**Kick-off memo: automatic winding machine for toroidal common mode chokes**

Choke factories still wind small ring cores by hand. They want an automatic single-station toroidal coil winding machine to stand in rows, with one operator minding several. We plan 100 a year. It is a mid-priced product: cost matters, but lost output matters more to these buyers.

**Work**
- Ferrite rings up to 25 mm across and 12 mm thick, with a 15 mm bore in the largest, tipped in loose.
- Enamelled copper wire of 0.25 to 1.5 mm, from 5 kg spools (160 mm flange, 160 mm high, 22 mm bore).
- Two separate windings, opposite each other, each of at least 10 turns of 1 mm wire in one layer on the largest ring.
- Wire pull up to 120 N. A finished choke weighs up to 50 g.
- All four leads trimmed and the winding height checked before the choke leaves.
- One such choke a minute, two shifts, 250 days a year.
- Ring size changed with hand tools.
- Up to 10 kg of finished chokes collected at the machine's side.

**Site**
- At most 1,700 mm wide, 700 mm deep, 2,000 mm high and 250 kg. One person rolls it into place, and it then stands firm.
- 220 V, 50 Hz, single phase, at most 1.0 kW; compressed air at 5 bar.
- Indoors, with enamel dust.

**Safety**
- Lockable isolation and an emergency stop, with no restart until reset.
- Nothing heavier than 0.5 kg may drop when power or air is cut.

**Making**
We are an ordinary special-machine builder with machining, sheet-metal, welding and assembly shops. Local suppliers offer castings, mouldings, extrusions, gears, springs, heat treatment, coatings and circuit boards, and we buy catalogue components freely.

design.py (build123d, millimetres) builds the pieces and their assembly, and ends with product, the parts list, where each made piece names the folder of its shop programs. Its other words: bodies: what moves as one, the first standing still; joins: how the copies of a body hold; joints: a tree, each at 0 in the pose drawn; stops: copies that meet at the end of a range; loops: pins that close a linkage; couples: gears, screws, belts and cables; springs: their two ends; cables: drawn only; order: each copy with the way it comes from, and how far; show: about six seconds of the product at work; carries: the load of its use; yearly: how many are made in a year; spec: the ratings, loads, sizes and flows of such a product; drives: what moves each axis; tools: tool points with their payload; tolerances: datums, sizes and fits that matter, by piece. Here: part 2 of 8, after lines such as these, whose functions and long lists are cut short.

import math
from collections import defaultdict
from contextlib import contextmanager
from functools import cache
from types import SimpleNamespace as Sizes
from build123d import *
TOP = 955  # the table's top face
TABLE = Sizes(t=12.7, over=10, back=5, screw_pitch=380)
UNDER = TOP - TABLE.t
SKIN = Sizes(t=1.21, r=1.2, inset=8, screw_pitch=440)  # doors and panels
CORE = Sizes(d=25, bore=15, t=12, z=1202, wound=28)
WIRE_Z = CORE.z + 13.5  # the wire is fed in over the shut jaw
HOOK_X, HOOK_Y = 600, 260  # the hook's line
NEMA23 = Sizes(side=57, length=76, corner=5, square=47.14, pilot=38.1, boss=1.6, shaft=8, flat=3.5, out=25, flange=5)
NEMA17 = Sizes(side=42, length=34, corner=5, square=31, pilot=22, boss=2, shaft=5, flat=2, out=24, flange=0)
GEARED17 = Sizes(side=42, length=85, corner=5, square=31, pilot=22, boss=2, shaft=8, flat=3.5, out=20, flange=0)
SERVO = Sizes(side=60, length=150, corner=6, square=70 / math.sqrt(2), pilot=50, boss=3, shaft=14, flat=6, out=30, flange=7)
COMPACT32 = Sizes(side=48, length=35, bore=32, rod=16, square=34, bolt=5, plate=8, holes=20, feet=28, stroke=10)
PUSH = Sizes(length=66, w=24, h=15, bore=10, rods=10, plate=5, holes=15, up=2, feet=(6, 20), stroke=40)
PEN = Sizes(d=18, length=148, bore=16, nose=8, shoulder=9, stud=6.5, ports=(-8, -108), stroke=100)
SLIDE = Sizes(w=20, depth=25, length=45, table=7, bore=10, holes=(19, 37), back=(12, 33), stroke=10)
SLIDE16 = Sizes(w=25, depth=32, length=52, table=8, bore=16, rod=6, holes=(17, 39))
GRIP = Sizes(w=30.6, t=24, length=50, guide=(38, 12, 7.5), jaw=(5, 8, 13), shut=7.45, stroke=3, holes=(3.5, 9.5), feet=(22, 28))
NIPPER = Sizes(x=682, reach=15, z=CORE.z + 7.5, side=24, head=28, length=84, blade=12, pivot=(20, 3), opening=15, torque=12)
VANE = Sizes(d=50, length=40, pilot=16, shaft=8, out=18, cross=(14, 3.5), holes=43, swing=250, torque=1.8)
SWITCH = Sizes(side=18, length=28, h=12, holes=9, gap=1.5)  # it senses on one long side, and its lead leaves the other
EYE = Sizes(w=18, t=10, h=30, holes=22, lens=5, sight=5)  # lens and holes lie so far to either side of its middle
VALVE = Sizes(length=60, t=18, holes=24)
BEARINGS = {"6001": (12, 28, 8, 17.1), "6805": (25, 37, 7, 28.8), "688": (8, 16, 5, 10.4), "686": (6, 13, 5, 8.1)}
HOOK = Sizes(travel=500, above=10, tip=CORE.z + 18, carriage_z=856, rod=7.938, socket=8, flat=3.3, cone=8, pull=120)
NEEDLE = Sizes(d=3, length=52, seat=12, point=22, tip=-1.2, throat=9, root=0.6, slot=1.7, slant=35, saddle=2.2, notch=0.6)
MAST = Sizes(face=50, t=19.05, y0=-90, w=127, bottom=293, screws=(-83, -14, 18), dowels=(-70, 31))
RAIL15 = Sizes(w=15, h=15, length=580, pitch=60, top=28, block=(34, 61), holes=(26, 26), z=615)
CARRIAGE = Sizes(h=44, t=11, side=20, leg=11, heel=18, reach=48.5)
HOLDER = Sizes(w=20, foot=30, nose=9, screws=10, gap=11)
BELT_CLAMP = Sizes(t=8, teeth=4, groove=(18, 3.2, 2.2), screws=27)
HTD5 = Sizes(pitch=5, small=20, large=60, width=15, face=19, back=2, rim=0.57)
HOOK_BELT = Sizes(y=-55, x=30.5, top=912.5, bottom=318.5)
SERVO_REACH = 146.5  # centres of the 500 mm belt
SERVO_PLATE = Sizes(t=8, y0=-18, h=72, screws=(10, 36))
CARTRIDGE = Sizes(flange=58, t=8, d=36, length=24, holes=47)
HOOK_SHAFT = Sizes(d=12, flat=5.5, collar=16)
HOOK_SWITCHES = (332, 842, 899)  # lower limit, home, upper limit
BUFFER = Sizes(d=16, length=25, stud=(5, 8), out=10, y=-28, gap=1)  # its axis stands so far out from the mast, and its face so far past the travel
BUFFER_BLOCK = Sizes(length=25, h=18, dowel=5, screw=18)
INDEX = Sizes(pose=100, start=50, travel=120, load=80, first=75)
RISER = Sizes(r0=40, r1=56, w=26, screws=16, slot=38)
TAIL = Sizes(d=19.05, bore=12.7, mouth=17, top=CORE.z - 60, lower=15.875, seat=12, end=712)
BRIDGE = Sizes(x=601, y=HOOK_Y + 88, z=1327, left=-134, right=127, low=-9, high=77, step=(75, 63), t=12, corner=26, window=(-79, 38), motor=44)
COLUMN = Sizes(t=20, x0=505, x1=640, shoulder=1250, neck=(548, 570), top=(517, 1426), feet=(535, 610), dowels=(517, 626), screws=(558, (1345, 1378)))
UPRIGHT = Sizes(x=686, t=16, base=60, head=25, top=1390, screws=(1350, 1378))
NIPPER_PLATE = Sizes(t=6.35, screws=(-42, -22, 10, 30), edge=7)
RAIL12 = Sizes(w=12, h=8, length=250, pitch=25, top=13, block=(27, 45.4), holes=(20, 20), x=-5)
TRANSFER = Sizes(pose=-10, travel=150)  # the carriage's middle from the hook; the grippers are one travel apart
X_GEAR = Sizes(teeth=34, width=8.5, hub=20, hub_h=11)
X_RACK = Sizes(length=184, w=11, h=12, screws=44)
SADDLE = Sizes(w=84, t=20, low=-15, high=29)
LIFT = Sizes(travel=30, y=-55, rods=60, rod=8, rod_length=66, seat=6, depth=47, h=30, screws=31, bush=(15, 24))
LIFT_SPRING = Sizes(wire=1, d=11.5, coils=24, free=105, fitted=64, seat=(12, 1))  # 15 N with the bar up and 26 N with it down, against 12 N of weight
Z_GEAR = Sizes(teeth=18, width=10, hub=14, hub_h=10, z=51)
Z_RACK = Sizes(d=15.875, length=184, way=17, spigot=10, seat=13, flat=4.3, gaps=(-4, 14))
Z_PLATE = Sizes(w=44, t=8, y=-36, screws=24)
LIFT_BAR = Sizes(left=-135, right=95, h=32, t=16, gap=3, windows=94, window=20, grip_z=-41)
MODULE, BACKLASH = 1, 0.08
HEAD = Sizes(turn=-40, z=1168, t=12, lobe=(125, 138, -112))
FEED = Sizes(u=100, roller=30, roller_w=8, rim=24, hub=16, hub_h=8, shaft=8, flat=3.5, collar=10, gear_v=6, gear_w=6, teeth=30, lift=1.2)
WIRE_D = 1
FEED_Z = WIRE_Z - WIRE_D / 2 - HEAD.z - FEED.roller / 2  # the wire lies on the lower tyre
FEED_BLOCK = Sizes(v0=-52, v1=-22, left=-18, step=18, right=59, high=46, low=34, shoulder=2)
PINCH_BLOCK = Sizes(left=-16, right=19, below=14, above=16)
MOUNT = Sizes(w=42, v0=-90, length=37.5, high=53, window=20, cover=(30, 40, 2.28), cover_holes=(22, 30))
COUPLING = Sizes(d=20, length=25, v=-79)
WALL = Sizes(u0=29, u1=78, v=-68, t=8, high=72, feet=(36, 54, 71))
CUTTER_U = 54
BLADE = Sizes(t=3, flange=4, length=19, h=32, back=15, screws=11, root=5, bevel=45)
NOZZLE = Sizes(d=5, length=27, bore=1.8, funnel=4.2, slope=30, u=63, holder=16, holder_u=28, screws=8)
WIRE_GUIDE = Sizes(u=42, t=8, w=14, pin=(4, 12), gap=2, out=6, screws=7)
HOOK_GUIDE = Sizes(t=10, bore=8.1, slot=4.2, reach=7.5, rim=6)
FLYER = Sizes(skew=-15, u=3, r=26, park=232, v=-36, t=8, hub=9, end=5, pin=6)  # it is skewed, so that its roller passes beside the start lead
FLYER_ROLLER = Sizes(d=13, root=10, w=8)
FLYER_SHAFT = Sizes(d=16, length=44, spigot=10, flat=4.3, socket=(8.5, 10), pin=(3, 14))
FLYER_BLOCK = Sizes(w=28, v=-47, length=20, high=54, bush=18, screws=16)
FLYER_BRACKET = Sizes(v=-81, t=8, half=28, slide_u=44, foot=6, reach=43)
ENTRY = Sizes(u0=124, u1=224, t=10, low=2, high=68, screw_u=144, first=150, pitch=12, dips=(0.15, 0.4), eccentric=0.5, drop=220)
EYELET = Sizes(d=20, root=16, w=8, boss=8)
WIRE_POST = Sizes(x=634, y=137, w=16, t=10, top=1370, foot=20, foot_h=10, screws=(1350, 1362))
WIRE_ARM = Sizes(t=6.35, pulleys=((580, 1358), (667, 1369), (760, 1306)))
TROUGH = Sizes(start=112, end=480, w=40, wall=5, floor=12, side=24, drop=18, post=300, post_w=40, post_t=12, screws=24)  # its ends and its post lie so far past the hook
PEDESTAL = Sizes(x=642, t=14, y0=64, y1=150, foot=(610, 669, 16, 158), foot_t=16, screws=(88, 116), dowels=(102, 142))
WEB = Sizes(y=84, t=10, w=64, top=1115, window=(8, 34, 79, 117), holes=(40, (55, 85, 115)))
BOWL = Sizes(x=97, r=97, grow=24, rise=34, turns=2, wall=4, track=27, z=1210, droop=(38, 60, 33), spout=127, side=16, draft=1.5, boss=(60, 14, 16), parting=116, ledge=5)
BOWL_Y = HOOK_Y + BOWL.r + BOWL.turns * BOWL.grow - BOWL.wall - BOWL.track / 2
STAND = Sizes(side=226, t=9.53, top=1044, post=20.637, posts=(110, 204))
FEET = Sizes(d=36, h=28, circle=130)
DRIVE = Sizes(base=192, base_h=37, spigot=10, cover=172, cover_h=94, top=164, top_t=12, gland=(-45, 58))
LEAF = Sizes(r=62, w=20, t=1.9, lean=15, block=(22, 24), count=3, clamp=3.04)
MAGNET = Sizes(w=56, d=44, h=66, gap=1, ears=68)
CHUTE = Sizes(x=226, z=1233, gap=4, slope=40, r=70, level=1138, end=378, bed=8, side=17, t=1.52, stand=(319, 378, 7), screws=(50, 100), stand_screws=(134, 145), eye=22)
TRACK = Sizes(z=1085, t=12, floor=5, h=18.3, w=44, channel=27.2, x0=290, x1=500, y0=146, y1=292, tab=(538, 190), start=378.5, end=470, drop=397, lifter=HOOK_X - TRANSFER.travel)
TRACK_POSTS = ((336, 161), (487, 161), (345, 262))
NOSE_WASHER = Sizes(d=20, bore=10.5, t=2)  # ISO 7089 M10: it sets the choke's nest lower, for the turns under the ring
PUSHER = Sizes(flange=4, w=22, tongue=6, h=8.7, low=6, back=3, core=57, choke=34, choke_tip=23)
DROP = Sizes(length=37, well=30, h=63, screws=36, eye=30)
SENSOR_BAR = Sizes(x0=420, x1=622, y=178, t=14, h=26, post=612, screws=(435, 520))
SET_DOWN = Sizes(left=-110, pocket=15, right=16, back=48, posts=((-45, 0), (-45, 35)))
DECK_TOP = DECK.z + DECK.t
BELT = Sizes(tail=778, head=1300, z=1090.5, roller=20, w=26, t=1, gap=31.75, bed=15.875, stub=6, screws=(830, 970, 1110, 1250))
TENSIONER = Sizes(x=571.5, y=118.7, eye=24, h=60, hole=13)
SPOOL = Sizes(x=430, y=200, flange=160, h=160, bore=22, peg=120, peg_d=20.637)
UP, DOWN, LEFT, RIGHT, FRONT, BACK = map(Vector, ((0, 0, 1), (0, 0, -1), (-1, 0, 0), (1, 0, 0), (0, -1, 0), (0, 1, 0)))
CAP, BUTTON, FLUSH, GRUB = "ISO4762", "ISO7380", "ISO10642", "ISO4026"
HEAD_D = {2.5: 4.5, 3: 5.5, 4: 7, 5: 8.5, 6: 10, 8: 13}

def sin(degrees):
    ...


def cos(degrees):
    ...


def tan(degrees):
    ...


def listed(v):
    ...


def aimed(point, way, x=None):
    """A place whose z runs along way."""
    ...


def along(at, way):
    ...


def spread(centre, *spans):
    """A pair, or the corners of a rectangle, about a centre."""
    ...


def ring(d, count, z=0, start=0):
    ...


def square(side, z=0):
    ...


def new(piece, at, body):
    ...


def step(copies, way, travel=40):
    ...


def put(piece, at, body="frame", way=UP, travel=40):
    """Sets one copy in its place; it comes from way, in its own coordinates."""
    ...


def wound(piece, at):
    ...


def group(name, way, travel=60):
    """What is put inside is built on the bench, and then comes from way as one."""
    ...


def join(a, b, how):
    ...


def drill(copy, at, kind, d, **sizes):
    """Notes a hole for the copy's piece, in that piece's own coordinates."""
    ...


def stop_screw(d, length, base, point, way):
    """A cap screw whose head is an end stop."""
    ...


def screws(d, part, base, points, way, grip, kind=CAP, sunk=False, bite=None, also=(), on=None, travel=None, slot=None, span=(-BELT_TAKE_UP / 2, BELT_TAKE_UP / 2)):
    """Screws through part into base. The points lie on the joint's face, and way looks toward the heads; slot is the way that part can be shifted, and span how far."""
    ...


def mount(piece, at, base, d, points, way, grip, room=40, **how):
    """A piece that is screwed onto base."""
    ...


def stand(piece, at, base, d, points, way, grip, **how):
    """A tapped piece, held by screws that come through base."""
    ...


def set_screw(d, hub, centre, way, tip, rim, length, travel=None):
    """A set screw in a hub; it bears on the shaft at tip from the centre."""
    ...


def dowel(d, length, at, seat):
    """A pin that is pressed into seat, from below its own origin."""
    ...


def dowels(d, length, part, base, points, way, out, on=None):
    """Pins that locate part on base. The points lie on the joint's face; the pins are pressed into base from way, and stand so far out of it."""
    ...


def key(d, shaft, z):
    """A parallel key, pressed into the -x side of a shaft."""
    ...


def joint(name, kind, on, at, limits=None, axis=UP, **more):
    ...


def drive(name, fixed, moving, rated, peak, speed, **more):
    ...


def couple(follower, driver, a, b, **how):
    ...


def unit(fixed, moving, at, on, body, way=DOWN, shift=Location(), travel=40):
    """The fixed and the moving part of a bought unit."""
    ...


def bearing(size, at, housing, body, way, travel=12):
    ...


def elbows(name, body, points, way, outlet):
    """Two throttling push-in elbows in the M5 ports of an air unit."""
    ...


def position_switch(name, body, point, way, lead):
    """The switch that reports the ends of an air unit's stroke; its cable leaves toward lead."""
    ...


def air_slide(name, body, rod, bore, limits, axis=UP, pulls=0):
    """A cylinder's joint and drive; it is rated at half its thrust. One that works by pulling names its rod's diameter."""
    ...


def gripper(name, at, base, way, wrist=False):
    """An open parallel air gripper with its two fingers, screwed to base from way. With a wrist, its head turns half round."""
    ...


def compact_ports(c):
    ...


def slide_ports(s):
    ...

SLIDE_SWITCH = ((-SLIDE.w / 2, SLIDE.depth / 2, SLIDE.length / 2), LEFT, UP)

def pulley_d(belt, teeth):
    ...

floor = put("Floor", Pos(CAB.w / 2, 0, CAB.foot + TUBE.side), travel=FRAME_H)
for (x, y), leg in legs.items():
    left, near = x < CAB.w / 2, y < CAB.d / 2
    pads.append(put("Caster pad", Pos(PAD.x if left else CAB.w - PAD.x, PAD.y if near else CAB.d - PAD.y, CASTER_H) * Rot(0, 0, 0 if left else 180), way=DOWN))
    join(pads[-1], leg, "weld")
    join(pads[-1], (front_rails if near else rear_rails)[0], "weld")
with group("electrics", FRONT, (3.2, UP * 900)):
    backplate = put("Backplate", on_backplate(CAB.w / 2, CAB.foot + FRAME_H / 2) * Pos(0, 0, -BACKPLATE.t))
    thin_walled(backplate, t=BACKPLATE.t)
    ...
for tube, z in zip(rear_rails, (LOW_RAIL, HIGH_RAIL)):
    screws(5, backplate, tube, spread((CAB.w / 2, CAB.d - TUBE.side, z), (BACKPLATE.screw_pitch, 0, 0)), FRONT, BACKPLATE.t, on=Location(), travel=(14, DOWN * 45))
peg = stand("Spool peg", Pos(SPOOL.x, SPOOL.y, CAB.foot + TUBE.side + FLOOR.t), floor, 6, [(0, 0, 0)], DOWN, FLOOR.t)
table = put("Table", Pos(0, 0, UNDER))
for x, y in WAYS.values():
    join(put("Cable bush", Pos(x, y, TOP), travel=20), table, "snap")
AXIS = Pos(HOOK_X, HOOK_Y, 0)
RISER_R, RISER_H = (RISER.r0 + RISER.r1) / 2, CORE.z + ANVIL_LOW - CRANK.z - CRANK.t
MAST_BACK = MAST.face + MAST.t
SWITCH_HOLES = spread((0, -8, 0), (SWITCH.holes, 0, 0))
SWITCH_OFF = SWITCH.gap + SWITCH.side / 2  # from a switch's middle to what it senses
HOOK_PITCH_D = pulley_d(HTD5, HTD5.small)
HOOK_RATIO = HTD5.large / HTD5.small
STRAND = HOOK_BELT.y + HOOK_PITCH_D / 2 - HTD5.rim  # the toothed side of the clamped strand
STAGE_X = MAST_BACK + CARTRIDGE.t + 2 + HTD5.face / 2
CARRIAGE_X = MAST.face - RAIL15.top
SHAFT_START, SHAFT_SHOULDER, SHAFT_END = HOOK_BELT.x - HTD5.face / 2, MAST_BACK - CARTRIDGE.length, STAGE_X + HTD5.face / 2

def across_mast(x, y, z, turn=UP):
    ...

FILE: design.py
with group("hook drive", DOWN, (45, FRONT * 500)):
    mast = put("Hook mast", AXIS * Pos(MAST.face, 0, UNDER))
    RAIL15_HOLES = [((k - 4.5) * RAIL15.pitch, 0, 0) for k in range(10)]
    hook_rail = put("Hook rail", AXIS * aimed((MAST.face, 0, RAIL15.z), LEFT, UP))
    screws(4, hook_rail, mast, RAIL15_HOLES, UP, RAIL15.h, sunk=True, bite=5)
    hook_switches = [mount("Proximity switch", AXIS * aimed((MAST.face, RAIL15.block[0] / 2 + SWITCH_OFF, z), LEFT, BACK), mast, 3, SWITCH_HOLES, UP, SWITCH.h, sunk=True) for z in HOOK_SWITCHES]
    hook_block = put("Hook rail block", AXIS * aimed((CARRIAGE_X, 0, HOOK.carriage_z), LEFT, UP), "hook", RIGHT, 90)
    carriage = mount("Hook carriage", AXIS * Pos(CARRIAGE_X, 0, HOOK.carriage_z), hook_block, 4, spread((0, 0, 0), (0, RAIL15.holes[0], 0), (0, 0, RAIL15.holes[1])), LEFT, CARRIAGE.t, sunk=True, bite=4)
    rod_holder = stand("Rod holder", carriage.at * Pos(0, 0, -CARRIAGE.h / 2), carriage, 4, spread((-CARRIAGE.t / 2, 0, 0), (0, HOLDER.screws, 0)), UP, CARRIAGE.h, sunk=True, bite=8)
    hook_shafts, hook_wheels = {}, {}
    for name, z, turn in (("hook pulley", HOOK_BELT.bottom, 0), ("hook idler", HOOK_BELT.top, 45)):  # the upper cartridge is turned so that its screws miss the mast's dowel
        cartridge = mount("Bearing cartridge", across_mast(MAST_BACK, HOOK_BELT.y, z) * Rot(0, 0, turn), mast, 4, ring(CARTRIDGE.holes, 4, start=45), UP, CARTRIDGE.t, kind=FLUSH)
        with group(f"{name} shaft", LEFT):  # the first bearing goes onto the shaft on the bench, so that no pressing loads the balls
            hook_shafts[name] = put("Pulley shaft", across_mast(SHAFT_SHOULDER, HOOK_BELT.y, z, FRONT), name)
            rings = [bearing("6001", cartridge.at * Pos(0, 0, -CARTRIDGE.length), cartridge, name, UP, 60)]
        rings.append(bearing("6001", cartridge.at * Pos(0, 0, CARTRIDGE.t - BEARINGS["6001"][2]), cartridge, name, UP, 35))
        for inner in rings:
            join(inner, hook_shafts[name], "press")
        key(HOOK_SHAFT.d, hook_shafts[name], HOOK_BELT.x - SHAFT_SHOULDER)
        hook_wheels[name] = put("Hook pulley", across_mast(HOOK_BELT.x, HOOK_BELT.y, z, FRONT), name, DOWN, 25)
        set_screw(5, hook_wheels[name], (0, 0, 0), RIGHT, HOOK_SHAFT.flat, HOOK_PITCH_D / 2, 8)
        joint(name, "hinge", "frame", cartridge.at)
    collar = put("Shaft collar", across_mast(STAGE_X, HOOK_BELT.y, HOOK_BELT.top, FRONT), "hook idler", UP, 25)
    set_screw(4, collar, (0, 0, 0), RIGHT, HOOK_SHAFT.flat, 11, 5)
    SERVO_Y = HOOK_BELT.y + SERVO_REACH
    with group("servo", RIGHT):
        servo_plate = put("Servo plate", across_mast(MAST_BACK, SERVO_Y, HOOK_BELT.bottom, BACK))
        servo, servo_rotor = unit("Servo stator", "Servo rotor", servo_plate.at, "frame", "servo rotor")
        screws(5, servo, servo_plate, square(SERVO.square), DOWN, SERVO.flange)
    screws(6, servo_plate, mast, spread((SERVO_PLATE.screws[0] + 5 - SERVO_Y, 0, 0), (0, SERVO_PLATE.screws[1], 0)), UP, SERVO_PLATE.t, slot=RIGHT)
    key(SERVO.shaft, servo_rotor, STAGE_X - MAST_BACK)
    servo_wheel = put("Servo pulley", across_mast(STAGE_X, SERVO_Y, HOOK_BELT.bottom, BACK), "servo rotor", UP, 25)
    set_screw(5, servo_wheel, (0, 0, 0), RIGHT, SERVO.flat, HOOK_PITCH_D / 2, 8)
    key(HOOK_SHAFT.d, hook_shafts["hook pulley"], STAGE_X - SHAFT_SHOULDER)
    large_wheel = put("Reduction pulley", across_mast(STAGE_X, HOOK_BELT.y, HOOK_BELT.bottom, FRONT), "hook pulley", UP, 25)
    set_screw(5, large_wheel, (0, 0, 0), RIGHT, HOOK_SHAFT.flat, pulley_d(HTD5, HTD5.large) / 2, 16)
    servo_belt = wound("Servo belt", across_mast(STAGE_X, HOOK_BELT.y, HOOK_BELT.bottom, BACK))
    hook_belt = wound("Hook belt", across_mast(HOOK_BELT.x, HOOK_BELT.y, HOOK_BELT.bottom))
    for side in (-1, 1):  # each end of the belt has its own toothed clamp, which is drawn along its slots
        belt_clamp = mount("Belt clamp", AXIS * aimed((HOOK_BELT.x, STRAND + HTD5.back, HOOK.carriage_z + side * HTD5.pitch * (BELT_CLAMP.teeth + 1) / 2), FRONT, RIGHT), carriage, 4,
                           spread((0, 0, 0), (BELT_CLAMP.screws, 0, 0)), UP, BELT_CLAMP.t, bite=6, slot=BACK)
    for end, way, z in (("upper", UP, HOOK.above), ("lower", DOWN, HOOK.above - HOOK.travel)):  # the carriage's leg meets the buffers
        foot = Vector(MAST.face, BUFFER.y, HOOK.carriage_z + z) + way * (CARRIAGE.h / 2 + BUFFER.gap + BUFFER.length)
        buffer_block = new("Buffer block", AXIS * aimed(foot, LEFT, way), "frame")
        dowels(4, 12, buffer_block, mast, [(BUFFER_BLOCK.dowel, 0, 0)], UP, 4)
        with group(f"{end} buffer", LEFT):
            step([buffer_block], LEFT)
            hook_buffer = put("Hook buffer", buffer_block.at * aimed((0, 0, BUFFER.out), LEFT, UP), travel=15)
            drill(buffer_block, hook_buffer.at, "tap", BUFFER.stud[0], bite=BUFFER.stud[1])
        screws(6, buffer_block, mast, [(BUFFER_BLOCK.screw, 0, 0)], UP, BUFFER_BLOCK.h, sunk=True)
screws(8, table, mast, [(MAST.t / 2, y, 0) for y in MAST.screws], UP, TABLE.t, kind=FLUSH, on=mast.at)
dowels(6, 24, table, mast, [(MAST.t / 2, y, 0) for y in MAST.dowels], UP, TABLE.t - 0.7, on=mast.at)
FLAG = Vector(RISER_R, -RISER.screws / 2)
index_switch = mount("Proximity switch", AXIS * Rot(0, 0, INDEX.start - FLAG.get_angle(RIGHT)) * Pos(FLAG.length + HEAD_D[5] / 2 + SWITCH_OFF, 0, TOP), table, 3, SWITCH_HOLES, UP, SWITCH.h, sunk=True)
joint("hook", "slide", "frame", AXIS * Pos(0, 0, HOOK.carriage_z), (HOOK.above - HOOK.travel, HOOK.above))
joint("servo rotor", "hinge", "frame", servo.at)
couple("hook pulley", "hook", hook_wheels["hook pulley"], belt_clamp, belt=hook_belt.name, ratio=360 / (math.pi * HOOK_PITCH_D))
couple("hook idler", "hook pulley", hook_wheels["hook idler"], hook_wheels["hook pulley"], belt=hook_belt.name)
couple("servo rotor", "hook pulley", servo_wheel, large_wheel, belt=servo_belt.name)
tensioner = mount("Wire tensioner", aimed((TENSIONER.x, TENSIONER.y + TENSIONER.eye, UNDER), DOWN, RIGHT), table, 4, spread((0, 0, 0), (44, 0, 0)), UP, 4)
join(put("Wire eyelet", Pos(TENSIONER.x, TENSIONER.y, TOP), travel=20), table, "snap")
spool_hood = put("Spool hood", peg.at, travel=(SPOOL.h + 5, FRONT * 350))
join(spool_hood, floor, "rests")
HOOK_PULL = 1.27 * HOOK_RATIO * 0.9 / (HOOK_PITCH_D / 2000)  # the drive's torque limit is set no higher, for the needle's sake
drive("hook", servo, servo_rotor, HOOK_PULL, 3 * HOOK_PULL, 3000 / 60 / HOOK_RATIO * math.pi * HOOK_PITCH_D, brake=True)

# ---------------------------------------------------------------- Track, chute and bowl feeder

TRACK_TOP = TRACK.z + TRACK.t
TRACK_FLOOR = TRACK_TOP + TRACK.floor


def lifter(name, plate, x, nest, washer=0):
    """A pen cylinder screwed up into a plate, with its nest. The nest's pilot lies flush with the floor, or a washer lower, and rises into the ring's bore."""
    with group(name, DOWN, 210):
        body, rod = unit("Pen cylinder", "Pen cylinder rod", Pos(x, HOOK_Y, TRACK.z - washer) * Rot(0, 0, 90), "frame", name)
        if washer:
            put("Nose washer", body.at, travel=25)
    drill(plate, body.at * aimed((0, 0, washer), DOWN), "tap", 10, bite=PEN.nose - washer)
    put(nest, body.at * Pos(0, 0, PEN.shoulder), name, travel=25)
    elbows(name, body, [(PEN.d / 2, 0, z) for z in PEN.ports], RIGHT, BACK)
    for end, z in zip(("up", "down"), PEN.ports):
        position_switch(f"{name} {end}", body, (-PEN.d / 2, 0, z), LEFT, BACK)
    air_slide(name, body, rod, PEN.bore, (0, PEN.stroke))


def pusher(name, piece, length, plate, tip, outlet):
    """A guided cylinder that lies on a plate and pushes to the right."""
    with group(name, UP):
        body, rod = unit("Push cylinder", "Push cylinder plate", aimed((tip - length - PUSH.plate - 1, HOOK_Y, TRACK_TOP + PUSH.h / 2), RIGHT, BACK), "frame", name)
        mount(piece, Pos(tip - length, HOOK_Y, TRACK_FLOOR + 0.3), rod, 3, spread((0, 0, PUSH.h / 2 + PUSH.up - TRACK.floor - 0.3), (0, PUSH.holes, 0)), RIGHT, PUSHER.flange, bite=4)
        elbows(name, body, [(PUSH.w / 2, 0, z) for z in (-31, -42)], RIGHT, outlet)
        position_switch(name, body, (0, PUSH.h / 2, 10 - PUSH.length), BACK, LEFT)
    screws(3, body, plate, [(0, -PUSH.h / 2, -z) for z in PUSH.feet], BACK, PUSH.h)
    air_slide(name, body, rod, PUSH.bore, (0, PUSH.stroke))


def chute_point(run, rise=0):
    """A point of the chute's straight, so far down from its mouth and above its floor."""
    return (run * cos(CHUTE.slope) + rise * sin(CHUTE.slope), -run * sin(CHUTE.slope) + rise * cos(CHUTE.slope))


CHUTE_DROP = CHUTE.z - CHUTE.level
CHUTE_AT = Pos(CHUTE.x, HOOK_Y, CHUTE.z)
CHUTE_HALF = BOWL.track / 2
EYE_HOLES = spread((-EYE.lens, 0, 0), (0, EYE.holes, 0))
track_posts = [stand("Track post", Pos(x, y, TOP), table, 6, [(0, 0, 0)], DOWN, TABLE.t) for x, y in TRACK_POSTS]
sensor_post = stand("Sensor post", Pos(SENSOR_BAR.post, SENSOR_BAR.y, TOP), table, 6, [(0, 0, 0)], DOWN, TABLE.t)
track_plate = put("Track plate", Pos(TRACK.lifter, HOOK_Y, TRACK.z), way=LEFT, travel=10)
for post in track_posts:
    screws(6, track_plate, post, [(0, 0, TRACK.z - TOP)], UP, TRACK.t, sunk=True, on=post.at)
track = put("Track", track_plate.at * Pos(0, 0, TRACK.t))
screws(4, track_plate, track, spread((14, 0, 0), (0, DROP.screws, 0)), DOWN, TRACK.t, on=track.at)
lifter("lifter", track_plate, TRACK.lifter, "Nest")
pusher("core pusher", "Core pusher", PUSHER.core, track_plate, TRACK.drop - DROP.well / 2 - PUSHER.back, FRONT)  # it pushes two rings up to the track's end, whatever their size
drop_guide = stand("Drop guide", Pos(TRACK.drop, HOOK_Y, TRACK_TOP + TRACK.h), track_plate, 4, spread((0, 0, 0), (0, DROP.screws, 0)), DOWN, TRACK.t + TRACK.h, also=[track], bite=8)
foot_eye = mount("Core sensor", drop_guide.at * aimed((0, -TRACK.w / 2, DROP.eye), FRONT, RIGHT), drop_guide, 3, EYE_HOLES, UP, EYE.t, bite=6)
sensor_bar = stand("Sensor bar", Pos(SENSOR_BAR.x0, SENSOR_BAR.y, TRACK_TOP), track_plate, 5, [(x - SENSOR_BAR.x0, 0, 0) for x in SENSOR_BAR.screws], DOWN, TRACK.t)
screws(5, sensor_bar, sensor_post, [(0, 0, TRACK_TOP - TOP)], UP, SENSOR_BAR.h, sunk=True, on=sensor_post.at)
wire_eye = mount("Wire sensor", sensor_bar.at * aimed((TENSIONER.x - SENSOR_BAR.x0, -SENSOR_BAR.t / 2, 15), FRONT, UP), sensor_bar, 3, EYE_HOLES, UP, EYE.t, bite=4)
with group("chute", UP):
    chute_bed = put("Chute bed", CHUTE_AT)
    cheeks = [put("Chute cheek", CHUTE_AT * aimed((0, y, 0), FRONT, RIGHT), way=way) for y, way in ((-CHUTE_HALF, UP), (CHUTE_HALF + CHUTE.t, DOWN))]
    CHUTE_SCREWS = [chute_point(run, -CHUTE.bed / 2) for run in CHUTE.screws]
    STAND_SCREWS = [(x, -CHUTE_DROP - CHUTE.bed / 2) for x in CHUTE.stand_screws]
    screws(3, cheeks[0], chute_bed, [(x, -CHUTE_HALF, z) for x, z in CHUTE_SCREWS], FRONT, CHUTE.t, kind=BUTTON, on=CHUTE_AT)
    screws(3, cheeks[1], chute_bed, [(x, CHUTE_HALF, z) for x, z in CHUTE_SCREWS + STAND_SCREWS], BACK, CHUTE.t, kind=BUTTON, on=CHUTE_AT)
    chute_stand = put("Chute stand", Pos(CHUTE.stand[0], HOOK_Y - CHUTE_HALF - CHUTE.t, TRACK_TOP), way=FRONT)
    screws(3, chute_stand, chute_bed, [(x, -CHUTE_HALF, z) for x, z in STAND_SCREWS], FRONT, CHUTE.t + CHUTE.stand[2], also=[cheeks[0]], on=CHUTE_AT)
    x, z = chute_point(CHUTE.eye, EYE.lens - CHUTE.bed / 2)
    top_eye = put("Core sensor", CHUTE_AT * aimed((x, -CHUTE_HALF - CHUTE.t, z), FRONT, (sin(CHUTE.slope), 0, cos(CHUTE.slope))))
    screws(3, top_eye, chute_bed, [p - Vector(0, 0, CHUTE.t) for p in EYE_HOLES], UP, EYE.t + CHUTE.t, also=[cheeks[0]])
screws(3, track_plate, chute_stand, [(x, -CHUTE.stand[2] / 2, 0) for x in (10, 49)], DOWN, TRACK.t, on=chute_stand.at)
join(put("Ring core", Pos(CHUTE.end - 1, HOOK_Y, CHUTE.level)), chute_bed, "rests")

BOWL_AT = Pos(BOWL.x, BOWL_Y, 0)
BASE_Z = STAND.top + FEET.h
LEAF_Z = (BASE_Z + DRIVE.base_h + DRIVE.spigot, BOWL.z - DRIVE.top_t)  # the faces that the spring blocks sit on
LEAF_GAP = LEAF_Z[1] - LEAF_Z[0]
LEAF_LENGTH = (LEAF_GAP - 6) / cos(LEAF.lean)
LEAF_HOLES = LEAF_LENGTH - 18
LEAF_FOOT = LEAF_GAP / 2 * tan(LEAF.lean) + LEAF.t / 2 / cos(LEAF.lean)
stand_posts = [stand("Bowl post", BOWL_AT * Pos(p), table, 6, [(0, 0, 0)], DOWN, TABLE.t) for p in spread((28, 0, TOP), (STAND.posts[0], 0, 0), (0, STAND.posts[1], 0))]  # their screws lie outside the base
with group("bowl drive", UP):  # all its screws, and the bowl's, are set with threadlocker
    drive_base = put("Bowl base", BOWL_AT * Pos(0, 0, BASE_Z))
    magnet = mount("Bowl magnet", BOWL_AT * Pos(0, 0, LEAF_Z[0]), drive_base, 5, spread((0, 0, 0), (MAGNET.ears, 0, 0)), UP, 5)
    with group("bowl top", UP):
        top_plate = put("Bowl top plate", BOWL_AT * Pos(0, 0, LEAF_Z[1]))
        mount("Armature", top_plate.at * Rot(180, 0, 0), top_plate, 5, spread((0, 0, 0), (36, 0, 0)), UP, LEAF_GAP - MAGNET.h - MAGNET.gap, sunk=True)
        leaf_places = [BOWL_AT * Rot(0, 0, 30 + 360 * k / LEAF.count) * Pos(0, -LEAF.r, sum(LEAF_Z) / 2) for k in range(LEAF.count)]
        BLOCK_SCREWS = spread((LEAF.block[0] / 2 + 1, 0, 0), (0, 11, 0))
        lower_blocks = []
        for k, at in enumerate(leaf_places):
            with group(f"spring {k + 1}", DOWN):
                leaf = put("Leaf spring", at * Rot(0, -LEAF.lean, 0) * aimed((0, 0, 0), RIGHT, UP) * Pos(0, 0, -LEAF.t / 2), travel=10)
                blocks = []
                for end in (at * Rot(0, 180, 0), at):
                    blocks.append(put("Spring block", end * Pos(LEAF_FOOT, 0, -LEAF_GAP / 2), way=RIGHT, travel=10))
                    mount("Spring clamp", end * Rot(0, -LEAF.lean, 0) * aimed((-LEAF.t / 2, 0, -LEAF_HOLES / 2), LEFT, UP), blocks[-1], 5, [(0, 0, -LEAF.t)], UP, LEAF.t + LEAF.clamp, also=[leaf], room=10)
            screws(4, top_plate, blocks[0], BLOCK_SCREWS, DOWN, DRIVE.top_t, kind=FLUSH, on=blocks[0].at)
            lower_blocks.append(blocks[1])
    for block in lower_blocks:
        screws(4, drive_base, block, BLOCK_SCREWS, DOWN, DRIVE.base_h + DRIVE.spigot, kind=FLUSH, on=block.at)
    drive_cover = put("Bowl drive cover", BOWL_AT * Pos(0, 0, BASE_Z + DRIVE.base_h), travel=110)
    for turn in (20, 160):
        screws(3, drive_cover, drive_base, [(DRIVE.cover / 2 - SKIN.t, 0, DRIVE.spigot / 2)], RIGHT, SKIN.t, kind=BUTTON, on=drive_cover.at * Rot(0, 0, turn))
    bowl_gland = put("Cover grommet", drive_cover.at * Rot(0, 0, DRIVE.gland[0]) * aimed((DRIVE.cover / 2, 0, DRIVE.gland[1]), RIGHT, UP), travel=10)
    join(bowl_gland, drive_cover, "snap")
    rubber_feet = [put("Rubber foot", BOWL_AT * Pos(p), way=DOWN, travel=15) for p in ring(FEET.circle, 4, STAND.top, 10)]
    for foot in rubber_feet:
        drill(drive_base, foot.at * aimed((0, 0, FEET.h), DOWN), "tap", 6, bite=10)
    stand_plate = put("Bowl stand", BOWL_AT * Pos(0, 0, STAND.top - STAND.t), way=DOWN)
    for foot in rubber_feet:
        screws(6, stand_plate, foot, [(0, 0, 0)], DOWN, STAND.t, on=foot.at, bite=6)
for post in stand_posts:
    screws(6, stand_plate, post, [(0, 0, STAND.top - STAND.t - TOP)], UP, STAND.t, on=post.at)
bowl = mount("Bowl", BOWL_AT * Pos(0, 0, BOWL.z), top_plate, 8, [(0, 0, 0)], UP, 16, bite=9)

# ---------------------------------------------------------------- Set-down

DROP_X = HOOK_X + TRANSFER.travel
set_posts = [stand("Track post", Pos(DROP_X + x, HOOK_Y + y, TOP), table, 6, [(0, 0, 0)], DOWN, TABLE.t) for x, y in SET_DOWN.posts]
set_down = put("Set-down plate", Pos(DROP_X, HOOK_Y, TRACK.z), way=RIGHT)
for post in set_posts:
    screws(6, set_down, post, [(0, 0, TRACK.z - TOP)], UP, TRACK.t, sunk=True, on=post.at)
lifter("lowerer", set_down, DROP_X, "Choke nest", NOSE_WASHER.t)
pusher("choke pusher", "Choke pusher", PUSHER.choke, set_down, DROP_X - PUSHER.choke_tip, BACK)

# ---------------------------------------------------------------- Bridge and transfer

BRIDGE_BACK = BRIDGE.y + BRIDGE.t
column = stand("Column", Pos(COLUMN.x0, BRIDGE_BACK, TOP), table, 8, [(x - COLUMN.x0, COLUMN.t / 2, 0) for x in COLUMN.feet], DOWN, TABLE.t)
dowels(6, 24, table, column, [(x - COLUMN.x0, COLUMN.t / 2, 0) for x in COLUMN.dowels], DOWN, TABLE.t - 0.7, on=column.at)
upright = stand("Bridge upright", Pos(UPRIGHT.x, BRIDGE_BACK, TOP), table, 8, spread((0, UPRIGHT.base / 2, 0), (0, 34, 0)), DOWN, TABLE.t)
bridge = put("Bridge", Pos(BRIDGE.x, BRIDGE.y, BRIDGE.z), way=FRONT)
screws(5, bridge, column, [(COLUMN.screws[0], BRIDGE_BACK, z) for z in COLUMN.screws[1]], FRONT, BRIDGE.t, sunk=True, on=Location())
screws(5, bridge, upright, [(UPRIGHT.x, BRIDGE_BACK, z) for z in UPRIGHT.screws], FRONT, BRIDGE.t, sunk=True, on=Location())
RAIL12_HOLES = [((k - 4.5) * RAIL12.pitch, 0, 0) for k in range(10)]
mount("Transfer rail", bridge.at * aimed((RAIL12.x, 0, 0), FRONT, RIGHT), bridge, 3, [RAIL12_HOLES[k] for k in (0, 2, 4, 5, 7, 9)], UP, RAIL12.h, sunk=True, bite=5)
SADDLE_AT = Pos(HOOK_X + TRANSFER.pose, BRIDGE.y - RAIL12.top, BRIDGE.z)
x_block = put("Transfer rail block", SADDLE_AT * aimed((0, 0, 0), FRONT, RIGHT), "X", RIGHT, 160)
for side in (-1, 1):
    stop_screw(5, 8, bridge, (HOOK_X - BRIDGE.x + side * (TRANSFER.travel / 2 + RAIL12.block[1] / 2 + HEAD_D[5] / 2 + 2), 0, 10.5), FRONT)
with group("X motor", BACK):
    x_stator, x_rotor = unit("Stator 57", "Rotor 57", bridge.at * aimed((0, BRIDGE.t, BRIDGE.motor), FRONT, DOWN), "frame", "X pinion")
    x_pinion = put("X pinion", x_stator.at * Pos(0, 0, BRIDGE.t + 2), "X pinion", travel=25)
    set_screw(4, x_pinion, (0, 0, -X_GEAR.hub_h / 2), RIGHT, NEMA23.flat, X_GEAR.hub / 2, 6)
screws(4, x_stator, bridge, square(NEMA23.square), DOWN, NEMA23.flange)
X_PITCH_Z = BRIDGE.motor - MODULE * X_GEAR.teeth / 2
with group("saddle", FRONT):
    saddle = put("Saddle", SADDLE_AT, "X")
    x_rack = stand("X rack", SADDLE_AT * Pos(0, 0, X_PITCH_Z), saddle, 4, spread((0, 0, -6.5), (X_RACK.screws, 0, 0)), FRONT, SADDLE.t, bite=5)
screws(3, saddle, x_block, spread((0, 0, 0), (RAIL12.holes[0], 0, 0), (0, 0, RAIL12.holes[1])), FRONT, SADDLE.t, sunk=True, bite=3)
Z_PINION_X = Z_RACK.d / 2 - MODULE + MODULE * Z_GEAR.teeth / 2
LIFT_BAR_Z = -LIFT.h / 2 - LIFT_BAR.gap
with group("lift", FRONT):
    lift_block = put("Lift block", SADDLE_AT * Pos(0, LIFT.y, 0), "X")
    for x in (-LIFT.rods / 2, LIFT.rods / 2):
        put("Ball bushing", lift_block.at * Pos(x, 0, -LIFT.bush[1] / 2), "X", travel=30)
        set_screw(3, lift_block, (x, 0, 0), FRONT, LIFT.bush[0] / 2, LIFT.depth + LIFT.y + SADDLE.t, 4)
    with group("lift bar", DOWN, 80):
        lift_bar = put("Lift bar", lift_block.at * Pos(0, 0, LIFT_BAR_Z), "Z")
        lift_rods = [stand(piece, lift_bar.at * Pos(side * LIFT.rods / 2, 0, -LIFT.seat), lift_bar, 4, [(0, 0, 0)], DOWN, LIFT_BAR.h - LIFT.seat, sunk=True)
                     for piece, side in (("Spring rod", -1), ("Lift rod", 1))]
        z_rack = stand("Z rack", lift_bar.at, lift_bar, 5, [(0, 0, -Z_RACK.seat)], DOWN, LIFT_BAR.h - Z_RACK.seat, sunk=True)
        set_screw(3, lift_bar, (0, 0, -Z_RACK.seat / 2), FRONT, Z_RACK.flat, LIFT_BAR.t / 2, 3)  # on its flat it aims the rack's teeth at the pinion
    stop_screw(4, 6, z_rack, (0, -Z_RACK.d / 2, LIFT.h + LIFT_BAR.gap + LIFT.travel + HEAD_D[4] / 2 + 0.5), FRONT)
    # The spring holds the bar up when the power is off.
    lift_spring = put("Lift spring", lift_block.at * Pos(-LIFT.rods / 2, 0, LIFT.bush[1] / 2), "X", travel=LIFT_SPRING.fitted + 5)
    spring_seat = mount("Spring seat", lift_spring.at * Pos(0, 0, LIFT_SPRING.fitted), lift_rods[0], 4, [(0, 0, 0)], UP, LIFT_SPRING.seat[1])
    with group("lift motor", BACK):
        z_plate = put("Lift motor plate", SADDLE_AT * Pos(Z_PINION_X, Z_PLATE.y, Z_GEAR.z), "X")
        with group("lift motor and pinion", BACK):
            z_stator, z_rotor = unit("Stator 42", "Rotor 42", z_plate.at * aimed((0, 0, 0), FRONT, LEFT), "X", "Z pinion")
            z_pinion = put("Z pinion", z_stator.at * Pos(0, 0, NEMA17.out - Z_GEAR.width), "Z pinion", travel=25)
            set_screw(3, z_pinion, (0, 0, -3.5), RIGHT, NEMA17.flat, Z_GEAR.hub / 2, 4)
        screws(3, z_plate, z_stator, square(NEMA17.square), UP, Z_PLATE.t, sunk=True, bite=3, on=z_stator.at)
    screws(4, lift_block, z_plate, spread((0, -Z_PLATE.t / 2, LIFT.h / 2 - Z_GEAR.z), (Z_PLATE.screws, 0, 0)), DOWN, LIFT.h, sunk=True, on=z_plate.at)
    z_switch = mount("Proximity switch", lift_block.at * aimed((-SADDLE.w / 2, 6, LIFT_BAR_Z + SWITCH_OFF), LEFT, DOWN), lift_block, 3, SWITCH_HOLES, UP, SWITCH.h, sunk=True)
screws(4, lift_block, saddle, spread((0, -LIFT.y - SADDLE.t, 0), (LIFT.screws, 0, 0)), FRONT, LIFT.depth)
for name, side, turn in (("left gripper", -1, RIGHT), ("right gripper", 1, LEFT)):
    gripper(name, lift_bar.at * aimed((side * TRANSFER.travel / 2, -LIFT_BAR.t / 2 - GRIP.t / 2, LIFT_BAR.grip_z), DOWN, turn), lift_bar, BACK * -side, wrist=side > 0)
gripper_valve = mount("Gripper valve", lift_bar.at * aimed((LIFT_BAR.left + 13, -LIFT_BAR.t / 2, -LIFT_BAR.h / 2), FRONT, RIGHT), lift_bar, 3, spread((0, 0, 0), (0, 20, 0)), UP, 18)
x_switch = mount("Proximity switch", bridge.at * aimed((BRIDGE.right - 16, 0, X_PITCH_Z + MODULE + SWITCH_OFF), FRONT, UP), bridge, 3, SWITCH_HOLES, UP, SWITCH.h, sunk=True)
joint("X", "slide", "frame", SADDLE_AT, (-TRANSFER.travel / 2 - TRANSFER.pose, TRANSFER.travel / 2 - TRANSFER.pose), RIGHT)
joint("X pinion", "hinge", "frame", x_pinion.at)
couple("X pinion", "X", x_pinion, x_rack, ratio=360 / (math.pi * MODULE * X_GEAR.teeth))
drive("X", x_stator, x_rotor, 0.9 * 0.9 / (MODULE * X_GEAR.teeth / 2000), 1.8 * 0.9 / (MODULE * X_GEAR.teeth / 2000), 300)
joint("Z", "slide", "X", lift_bar.at, (-LIFT.travel, 0))
joint("Z pinion", "hinge", "X", z_pinion.at)
couple("Z pinion", "Z", z_pinion, z_rack, ratio=-360 / (math.pi * MODULE * Z_GEAR.teeth))
drive("Z", z_stator, z_rotor, 0.28 * 0.9 / (MODULE * Z_GEAR.teeth / 2000), 0.35 * 0.9 / (MODULE * Z_GEAR.teeth / 2000), 300)
SPRINGS = [{"copy": lift_spring.name, "from": ["X", listed(lift_spring.at.position)], "to": ["Z", listed(spring_seat.at.position)]}]

# After each winding the right gripper lifts the ring, turns it half round, and offers the two new leads to the nipper in turn.
# The first time it then sets the ring back in the clamp with its bare half to the flyer; the second time it carries it to the set-down.
NIPPER_AT = Pos(NIPPER.x, HOOK_Y + NIPPER.reach, NIPPER.z)
NIPPER_PIVOT = NIPPER_AT * aimed((0, *NIPPER.pivot), RIGHT, BACK)
with group("nipper", RIGHT):
    nipper, nipper_blade = new("Nipper body", NIPPER_AT, "frame"), new("Nipper blade", NIPPER_PIVOT * Rot(0, 0, -NIPPER.opening), "nipper")
    step([nipper, nipper_blade], UP)
    elbows("nipper", nipper, [(0, y, -NIPPER.side / 2) for y in (52, 72)], DOWN, RIGHT)
    position_switch("nipper", nipper, (0, 66, NIPPER.side / 2), UP, RIGHT)
    nipper_plate = mount("Nipper plate", NIPPER_AT * aimed((NIPPER.side / 2, NIPPER.length, 0), RIGHT, BACK), nipper, 4, [(x, 0, 0) for x in NIPPER_PLATE.screws[:2]], UP, NIPPER_PLATE.t, bite=5)
screws(4, nipper_plate, upright, [(x, 0, 0) for x in NIPPER_PLATE.screws[2:]], UP, NIPPER_PLATE.t, bite=5)
joint("nipper", "hinge", "frame", NIPPER_PIVOT, (0, NIPPER.opening))
drive("nipper", nipper, nipper_blade, NIPPER.torque / 2, NIPPER.torque, 300)

# ---------------------------------------------------------------- Wire head: feed rollers, cutter and flyer

# The rollers push a length of wire through the guide and across the ring, and then hold its start. The hook draws the tail down through the bore,
# and leaves it hanging in the slot of the hook's guide. The flyer's grooved roller, waiting behind the tail, carries it round the ring's wall and over the bore.
# The hook rises between the two strands and catches the lower, and the tail runs off over the roller as it pulls. Then the flyer draws back, swings home
# and comes forward again, and the clamp steps on. At the end an idle swing lays the finish lead outward, and the blade cuts the start.
HEAD_AT = AXIS * Pos(0, 0, HEAD.z) * Rot(0, 0, HEAD.turn)
FLYER_AT = HEAD_AT * Rot(0, 0, FLYER.skew) * Pos(FLYER.u, 0, 0)
WIRE_H, CORE_H = WIRE_Z - HEAD.z, CORE.z - HEAD.z
CROSS_PIN_Z = FLYER_BRACKET.v - FLYER_BRACKET.t + VANE.cross[0] - FLYER.v
FLYER_PIN_LENGTH = -FLYER.v - FLYER_ROLLER.w / 2
WIRE_GUIDE_H = WIRE_H - WIRE_GUIDE.out / 2
PEDESTAL_Z = TOP + PEDESTAL.foot_t
PEDESTAL_H = HEAD.z - HEAD.t - PEDESTAL_Z
SHAFT_V = FEED_BLOCK.v1  # the shafts' shoulders
BLOCK_V = (FEED_BLOCK.v0 + FEED_BLOCK.v1) / 2


def along_v(u, v, z, turn=UP):
    return HEAD_AT * aimed((u, v, z), BACK, turn)


def feed_shaft(piece, name, block, z, turn):
    """A roller shaft in its two bearings."""
    width = BEARINGS["688"][2]
    rings = [bearing("688", along_v(FEED.u, FEED_BLOCK.v0 + FEED_BLOCK.shoulder, z), block, name, UP, 35)]
    put("Bearing spacer", rings[0].at * Pos(0, 0, width), block.body, travel=30)
    with group(piece.lower(), along(HEAD_AT, BACK), 50):  # the near bearing goes onto the shaft on the bench, so that no pressing loads the balls
        shaft = put(piece, along_v(FEED.u, SHAFT_V, z, turn), name)
        rings.append(bearing("688", along_v(FEED.u, FEED_BLOCK.v1 - width, z), block, name, DOWN, 50))
    for inner in rings:
        join(inner, shaft, "press")
    joint(name, "hinge", block.body, shaft.at)
    return shaft


def roller_and_gear(shaft):
    roller = put("Feed roller", shaft.at * Pos(0, 0, -SHAFT_V), shaft.body, travel=35)
    set_screw(3, roller, (0, 0, -FEED.roller_w / 2 - FEED.hub_h / 2), RIGHT, FEED.flat, FEED.hub / 2, 4)
    join(put("Feed tyre", roller.at, shaft.body, travel=30), roller, "glue")
    gear = put("Feed gear", shaft.at * aimed((0, 0, FEED.gear_v + FEED.gear_w - SHAFT_V), DOWN, RIGHT), shaft.body, DOWN, 20)
    set_screw(3, gear, (0, 0, -FEED.hub_h / 2), RIGHT, FEED.flat, FEED.hub / 2, 4)
    return gear

with group("wire head", FRONT, 270):
    pedestal = put("Pedestal", Pos(PEDESTAL.x + PEDESTAL.t / 2, 0, PEDESTAL_Z))
    pedestal_foot = mount("Pedestal foot", Pos(pedestal.at.position.X, 0, TOP), pedestal, 6, [(0, y, PEDESTAL.foot_t) for y in (PEDESTAL.y0 + 15, PEDESTAL.y1 - 15)], DOWN, PEDESTAL.foot_t, sunk=True)
    dowels(6, 24, pedestal_foot, pedestal, [(0, y, PEDESTAL.foot_t) for y in (PEDESTAL.y0 + 28, PEDESTAL.y1 - 28)], DOWN, PEDESTAL.foot_t - 1)
    head_plate = put("Head plate", HEAD_AT)
    screws(6, head_plate, pedestal, [(0, y, PEDESTAL_H) for y in PEDESTAL.screws], UP, HEAD.t, sunk=True, on=pedestal.at)
    dowels(6, 24, head_plate, pedestal, [(0, y, PEDESTAL_H) for y in PEDESTAL.dowels], UP, HEAD.t, on=pedestal.at)
    with group("feed block", UP):
        feed_block = put("Feed block", HEAD_AT * Pos(FEED.u, BLOCK_V, 0))
        lower_shaft = feed_shaft("Lower feed shaft", "feed", feed_block, FEED_Z, UP)
        lower_gear = roller_and_gear(lower_shaft)
        coupling = put("Coupling", along_v(FEED.u, COUPLING.v, FEED_Z), "feed", DOWN, 20)
        join(coupling, lower_shaft, "clamp")
        with group("pinch", UP):
            pinch, pinch_table = unit("Pinch slide", "Pinch slide table", feed_block.at * Pos(PINCH_BLOCK.right + SLIDE16.table, 0, FEED_BLOCK.low) * Rot(0, 0, -90), "frame", "pinch")
            pinch_block = put("Pinch block", feed_block.at * Pos(0, 0, FEED_Z + FEED.roller), "pinch", LEFT)
            screws(3, pinch_block, pinch_table, [(0, -SLIDE16.table, z) for z in SLIDE16.holes], FRONT, PINCH_BLOCK.right - PINCH_BLOCK.left, on=pinch.at)
            upper_shaft = feed_shaft("Upper feed shaft", "pinch roller", pinch_block, FEED_Z + FEED.roller, Vector(sin(180 / FEED.teeth), 0, cos(180 / FEED.teeth)))
            upper_gear = roller_and_gear(upper_shaft)
            elbows("pinch", pinch, slide_ports(SLIDE16), RIGHT, BACK)
            position_switch("pinch", pinch, (0, SLIDE16.depth, SLIDE16.length - 14), BACK, UP)
        screws(4, pinch, feed_block, spread((0, 10, 0), (15, 0, 0)), UP, SLIDE16.length)
    screws(5, head_plate, feed_block, [(-8, 5, 0), (48, 0, 0)], DOWN, HEAD.t, on=feed_block.at)
    with group("feed motor", along(HEAD_AT, FRONT)):
        motor_mount = put("Feed motor mount", HEAD_AT * Pos(FEED.u, MOUNT.v0, 0))
        feed_motor, feed_output, cap = (new(piece, along_v(FEED.u, MOUNT.v0, FEED_Z), body) for piece, body in (("Feed gear motor", "frame"), ("Feed motor shaft", "feed"), ("Feed motor cap", "frame")))
        step([feed_motor, feed_output, cap], along(HEAD_AT, FRONT))
        screws(3, motor_mount, feed_motor, square(GEARED17.square), UP, MOUNT.length, sunk=True, on=feed_motor.at)
    join(coupling, feed_output, "clamp")
    screws(4, head_plate, motor_mount, [(-7, v, 0) for v in (10, 28)], DOWN, HEAD.t, on=motor_mount.at)
    mount("Coupling cover", motor_mount.at * aimed((MOUNT.w / 2, MOUNT.length / 2, FEED_Z - 6), RIGHT, BACK), motor_mount, 3,
          spread((0, 0, 0), (MOUNT.cover_holes[0], 0, 0), (0, MOUNT.cover_holes[1], 0)), UP, MOUNT.cover[2], bite=3.5, room=10)
    with group("cutter", UP):
        wall = put("Head wall", HEAD_AT * Pos(0, WALL.v, 0))
        cutter, cutter_rod = unit("Cutter cylinder", "Cutter cylinder plate", along_v(CUTTER_U, WALL.v + COMPACT32.length, WIRE_H, RIGHT), "frame", "cutter", UP)
        screws(COMPACT32.bolt, wall, cutter, square(COMPACT32.square, -COMPACT32.length), DOWN, WALL.t, on=cutter.at)
        elbows("cutter", cutter, compact_ports(COMPACT32), FRONT, RIGHT)
        position_switch("cutter", cutter, (-COMPACT32.side / 2, -13, -COMPACT32.length / 2), LEFT, FRONT)
        blade = put("Blade", HEAD_AT * aimed((NOZZLE.u, WALL.v + COMPACT32.length + 1 + COMPACT32.plate, WIRE_H), LEFT, BACK), "cutter", RIGHT)
        screws(3, blade, cutter_rod, spread((0, 0, BLADE.screws), (0, COMPACT32.holes, 0)), RIGHT, BLADE.flange, bite=6)
    screws(4, head_plate, wall, [(u, -WALL.t / 2, 0) for u in WALL.feet], DOWN, HEAD.t, on=wall.at)
    flyer_block = put("Flyer block", FLYER_AT * Pos(0, FLYER_BLOCK.v, 0))
    hook_guide = put("Hook guide", FLYER_AT * Pos(-FLYER.u, 0, -HEAD.t - HOOK_GUIDE.t), way=DOWN)
    screws(4, hook_guide, flyer_block, spread((0, -FLYER_BLOCK.length / 2, 0), (FLYER_BLOCK.screws, 0, 0)), DOWN, HEAD.t + HOOK_GUIDE.t, also=[head_plate], on=flyer_block.at)
    join(put("Flyer bush", flyer_block.at * aimed((0, 0, CORE_H), FRONT), travel=25), flyer_block, "press")
    SLIDE_U, FLYER_TURN = FLYER_BRACKET.slide_u - FLYER.u, -Vector(cos(FLYER.park), 0, sin(FLYER.park))
    with group("flyer drive", along(FLYER_AT, FRONT), 70):
        flyer_slide, flyer_table = unit("Air slide", "Air slide table", FLYER_AT * aimed((SLIDE_U, FLYER_BRACKET.v - 1, SLIDE.depth), FRONT, LEFT), "frame", "flyer slide")
        elbows("flyer slide", flyer_slide, slide_ports(SLIDE), RIGHT, BACK)
        position_switch("flyer slide", flyer_slide, *SLIDE_SWITCH)
        flyer_bracket = put("Flyer bracket", FLYER_AT * Pos(0, FLYER_BRACKET.v, CORE_H), "flyer slide")
        screws(3, flyer_bracket, flyer_table, [(0, -SLIDE.table, z) for z in SLIDE.holes], FRONT, FLYER_BRACKET.foot, on=flyer_slide.at, bite=4)
        vane, vane_shaft = (new(piece, flyer_bracket.at * aimed((0, -FLYER_BRACKET.t, 0), BACK, turn), body)
                            for piece, turn, body in (("Rotary actuator", UP, "flyer slide"), ("Rotary actuator shaft", FLYER_TURN, "flyer")))
        step([vane, vane_shaft], along(FLYER_AT, FRONT), 50)
        screws(5, flyer_bracket, vane, spread((0, 0, 0), (VANE.holes, 0, 0)), UP, FLYER_BRACKET.t, kind=FLUSH, on=vane.at)
        elbows("flyer", vane, spread((0, 0, -VANE.length), (0, 14, 0)), DOWN, LEFT)
        position_switch("flyer", vane, (15, 0, -VANE.length), DOWN, BACK)
        flyer_shaft = put("Flyer shaft", FLYER_AT * aimed((0, FLYER.v, CORE_H), BACK, FLYER_TURN), "flyer", travel=20)
        dowel(*FLYER_SHAFT.pin, flyer_shaft.at * aimed((-FLYER_SHAFT.pin[1] / 2, 0, CROSS_PIN_Z), RIGHT), flyer_shaft)  # the vane's shaft floats on it
    screws(3, head_plate, flyer_slide, [(0, SLIDE.depth, z) for z in SLIDE.back], BACK, HEAD.t, on=flyer_slide.at, bite=4)
    with group("flyer arm", along(FLYER_AT, BACK), 14):
        flyer = put("Flyer", flyer_shaft.at * Rot(0, 0, 180), "flyer")
        flyer_pin = put("Flyer pin", flyer.at * Pos(FLYER.r, 0, 0), "flyer", DOWN)
        join(flyer_pin, flyer, "press")
        mount("Flyer roller", flyer_pin.at * Pos(0, 0, FLYER_PIN_LENGTH), flyer_pin, 3, [(0, 0, 0)], UP, FLYER_ROLLER.w, kind=FLUSH, room=10)
    set_screw(4, flyer, (0, 0, FLYER.t / 2), LEFT, FLYER_SHAFT.flat, FLYER.hub, 4)
    entry_bar = mount("Entry bar", HEAD_AT * Pos(0, FEED_BLOCK.v1, 0), feed_block, 4, [(ENTRY.screw_u, 0, z) for z in (10, 24)], BACK, ENTRY.t, sunk=True)
    # The straightener: two rollers on eccentrics dip between three fixed ones, the first deeply and the second lightly.
    ROOT = (EYELET.root + WIRE_D) / 2
    for u, side in (*((ENTRY.first + 2 * k * ENTRY.pitch, -1) for k in range(3)), (ENTRY.drop - ROOT, 1)):
        mount("Guide pulley", along_v(u, FEED_BLOCK.v1 + ENTRY.t, WIRE_H + side * ROOT), entry_bar, 3, [(0, 0, 0)], UP, EYELET.boss + EYELET.w, bite=4)
    for k, dip in enumerate(ENTRY.dips):
        mount("Straightening roller", along_v(ENTRY.first + (2 * k + 1) * ENTRY.pitch, FEED_BLOCK.v1 + ENTRY.t, WIRE_H + ROOT - dip), entry_bar, 3, [(0, ENTRY.eccentric, 0)], UP, EYELET.boss + EYELET.w, bite=4)
    wire_guide = stand("Wire guide", HEAD_AT * Pos(WIRE_GUIDE.u, 0, 0), head_plate, 3, spread((0, 0, 0), (0, WIRE_GUIDE.screws, 0)), DOWN, HEAD.t)
    dowels(*WIRE_GUIDE.pin, None, wire_guide, spread((0, 0, WIRE_GUIDE_H), (0, WIRE_GUIDE.pin[0] + WIRE_GUIDE.gap, 0)), UP, WIRE_GUIDE.out, on=wire_guide.at)  # the start lead lifts out between them
    for name, side, u in (("cutting nozzle", -1, NOZZLE.u), ("entry nozzle", 1, 2 * FEED.u - NOZZLE.u - NOZZLE.length)):
        with group(name, along(HEAD_AT, BACK), 30):
            holder = put("Nozzle holder", HEAD_AT * Pos(FEED.u + side * NOZZLE.holder_u, 0, 0))
            put("Wire nozzle", HEAD_AT * aimed((u, 0, WIRE_H), RIGHT, UP), way=UP)
            set_screw(3, holder, (0, 0, WIRE_H), UP, NOZZLE.d / 2, NOZZLE.holder / 2, 5)
        screws(3, head_plate, holder, spread((0, 0, 0), (0, NOZZLE.screws, 0)), DOWN, HEAD.t, on=holder.at)
    wire_post = mount("Wire post", Pos(WIRE_POST.x, WIRE_POST.y, HEAD.z + MOUNT.high), motor_mount, 4, [(x, WIRE_POST.t / 2, 0) for x in (-14, -5)], UP, WIRE_POST.foot_h)
    wire_arm = put("Wire arm", aimed((WIRE_POST.x, WIRE_POST.y, WIRE_POST.top), FRONT, RIGHT))
    screws(4, wire_arm, wire_post, [(WIRE_POST.w / 2, z - WIRE_POST.top, 0) for z in WIRE_POST.screws], UP, WIRE_ARM.t)
    for x, z in WIRE_ARM.pulleys:
        mount("Guide pulley", aimed((x, WIRE_POST.y - WIRE_ARM.t, z), FRONT, RIGHT), wire_arm, 3, [(0, 0, 0)], UP, EYELET.boss + EYELET.w, bite=4)
    with group("clamp air", RIGHT):
        web = put("Pedestal web", Pos(PEDESTAL.x + PEDESTAL.t, WEB.y, PEDESTAL_Z))
        regulator = mount("Clamp regulator", web.at * Pos(22, WEB.t / 2, WEB.top - PEDESTAL_Z), web, 3, spread((0, 0, 0), (28, 0, 0)), UP, 34, bite=6)
        clamp_valve = mount("Solenoid valve", web.at * aimed((22, WEB.t, 80), BACK, UP), web, 3, [(-VALVE.holes / 2, 0, 0), (-VALVE.holes, 0, 0)], UP, VALVE.t)
    screws(5, pedestal, web, [(0, WEB.t / 2, z) for z in (20, 62)], LEFT, PEDESTAL.t, sunk=True, on=web.at)
x0, x1, y0, y1 = PEDESTAL.foot
screws(6, pedestal_foot, table, [(x0 + 11, y0 + 38, TOP), (x1 - 11, y0 + 34, TOP), (x0 + 11, y0 + 70, TOP)], UP, PEDESTAL.foot_t, on=Location())
dowels(6, 24, pedestal_foot, table, [(x0 + 11, y0 + 54, TOP), (x0 + 11, y1 - 12, TOP)], UP, PEDESTAL.foot_t - 1, on=Location())
drive("feed", feed_motor, feed_output, 0.36 * 5 * 0.9, 0.45 * 5 * 0.9, 720)
couple("pinch roller", "feed", upper_gear, lower_gear, ratio=-1)
air_slide("pinch", pinch, pinch_table, SLIDE16.bore, (0, FEED.lift), pulls=SLIDE16.rod)
air_slide("cutter", cutter, cutter_rod, COMPACT32.bore, (0, COMPACT32.stroke))
air_slide("flyer slide", flyer_slide, flyer_table, SLIDE.bore, (0, SLIDE.stroke))
joint("flyer", "hinge", "flyer slide", flyer.at, (0, VANE.swing), DOWN, after={"hook": -100})
drive("flyer", vane, vane_shaft, VANE.torque / 2, VANE.torque, 900)

# The tail is pushed out past the hook into a trough, whose mouth lies just outside the clamp's sweep.
trough_post = stand("Trough post", HEAD_AT * Pos(-TROUGH.post, (TROUGH.w + TROUGH.post_t) / 2, TOP - HEAD.z), table, 5, spread((0, 0, 0), (TROUGH.screws, 0, 0)), DOWN, TABLE.t)
trough = put("Tail trough", HEAD_AT * Pos(-TROUGH.post, 0, WIRE_H - TROUGH.drop), way=FRONT, travel=(10, along(HEAD_AT, LEFT) * 600))  # it slides in lengthwise from behind
screws(4, trough_post, trough, spread((0, TROUGH.w / 2, -TROUGH.floor / 2), (TROUGH.screws, 0, 0)), BACK, TROUGH.post_t, on=trough.at)

# ---------------------------------------------------------------- Hook: it goes in, and is changed, from above

# The holder grips the rod below the end of the tail's tube, on a flat that aims the needle's throat at the wire.
ROD_Z = TAIL.end - HOLDER.gap - HOOK.above - HOLDER.foot
ROD_LENGTH = HOOK.tip - NEEDLE.length + NEEDLE.seat - ROD_Z
HOLDER_LENGTH = HOOK.carriage_z - CARRIAGE.h / 2 - ROD_Z
NEEDLE_TURN = HEAD.turn - 90  # of the throat, from the rod's flat
with group("hook", UP, ROD_LENGTH + 50):
    hook_rod = put("Hook rod", AXIS * Pos(0, 0, ROD_Z) * Rot(0, 0, 180), "hook")
    needle = put("Hook needle", hook_rod.at * Pos(0, 0, ROD_LENGTH - NEEDLE.seat) * Rot(0, 0, NEEDLE_TURN), "hook", travel=15)
    set_screw(2.5, hook_rod, (0, 0, ROD_LENGTH - NEEDLE.seat / 2), -Vector(cos(NEEDLE_TURN), sin(NEEDLE_TURN), 0), NEEDLE.notch, HOOK.rod / 2, 3)
    join(put("Hook cone", hook_rod.at * Pos(0, 0, ROD_LENGTH), "hook", travel=NEEDLE.length), needle, "glue")
for centre in spread((-CARRIAGE_X, 0, HOLDER.foot / 2 - HOLDER_LENGTH), (0, 0, HOLDER.screws)):
    set_screw(4, rod_holder, centre, LEFT, HOOK.flat, HOLDER.nose, 5)

# ---------------------------------------------------------------- Beam, belt and lead stations

# The choke rides with its four trimmed leads fore and aft, and they keep it from turning between the belt's sides. Gate 1 lets one on at a time; gate 2 stops it
# under the comb, and draws back once the belt stands. At the former, the press and the probes, the stepper stops a set count after a sensor has seen the ring.
BELT_AT = Pos(BELT.tail, HOOK_Y, BELT.z)
BELT_RUN, BELT_HALF = BELT.head - BELT.tail, BELT.gap / 2
BELT_FEET = DECK_TOP - BELT.z
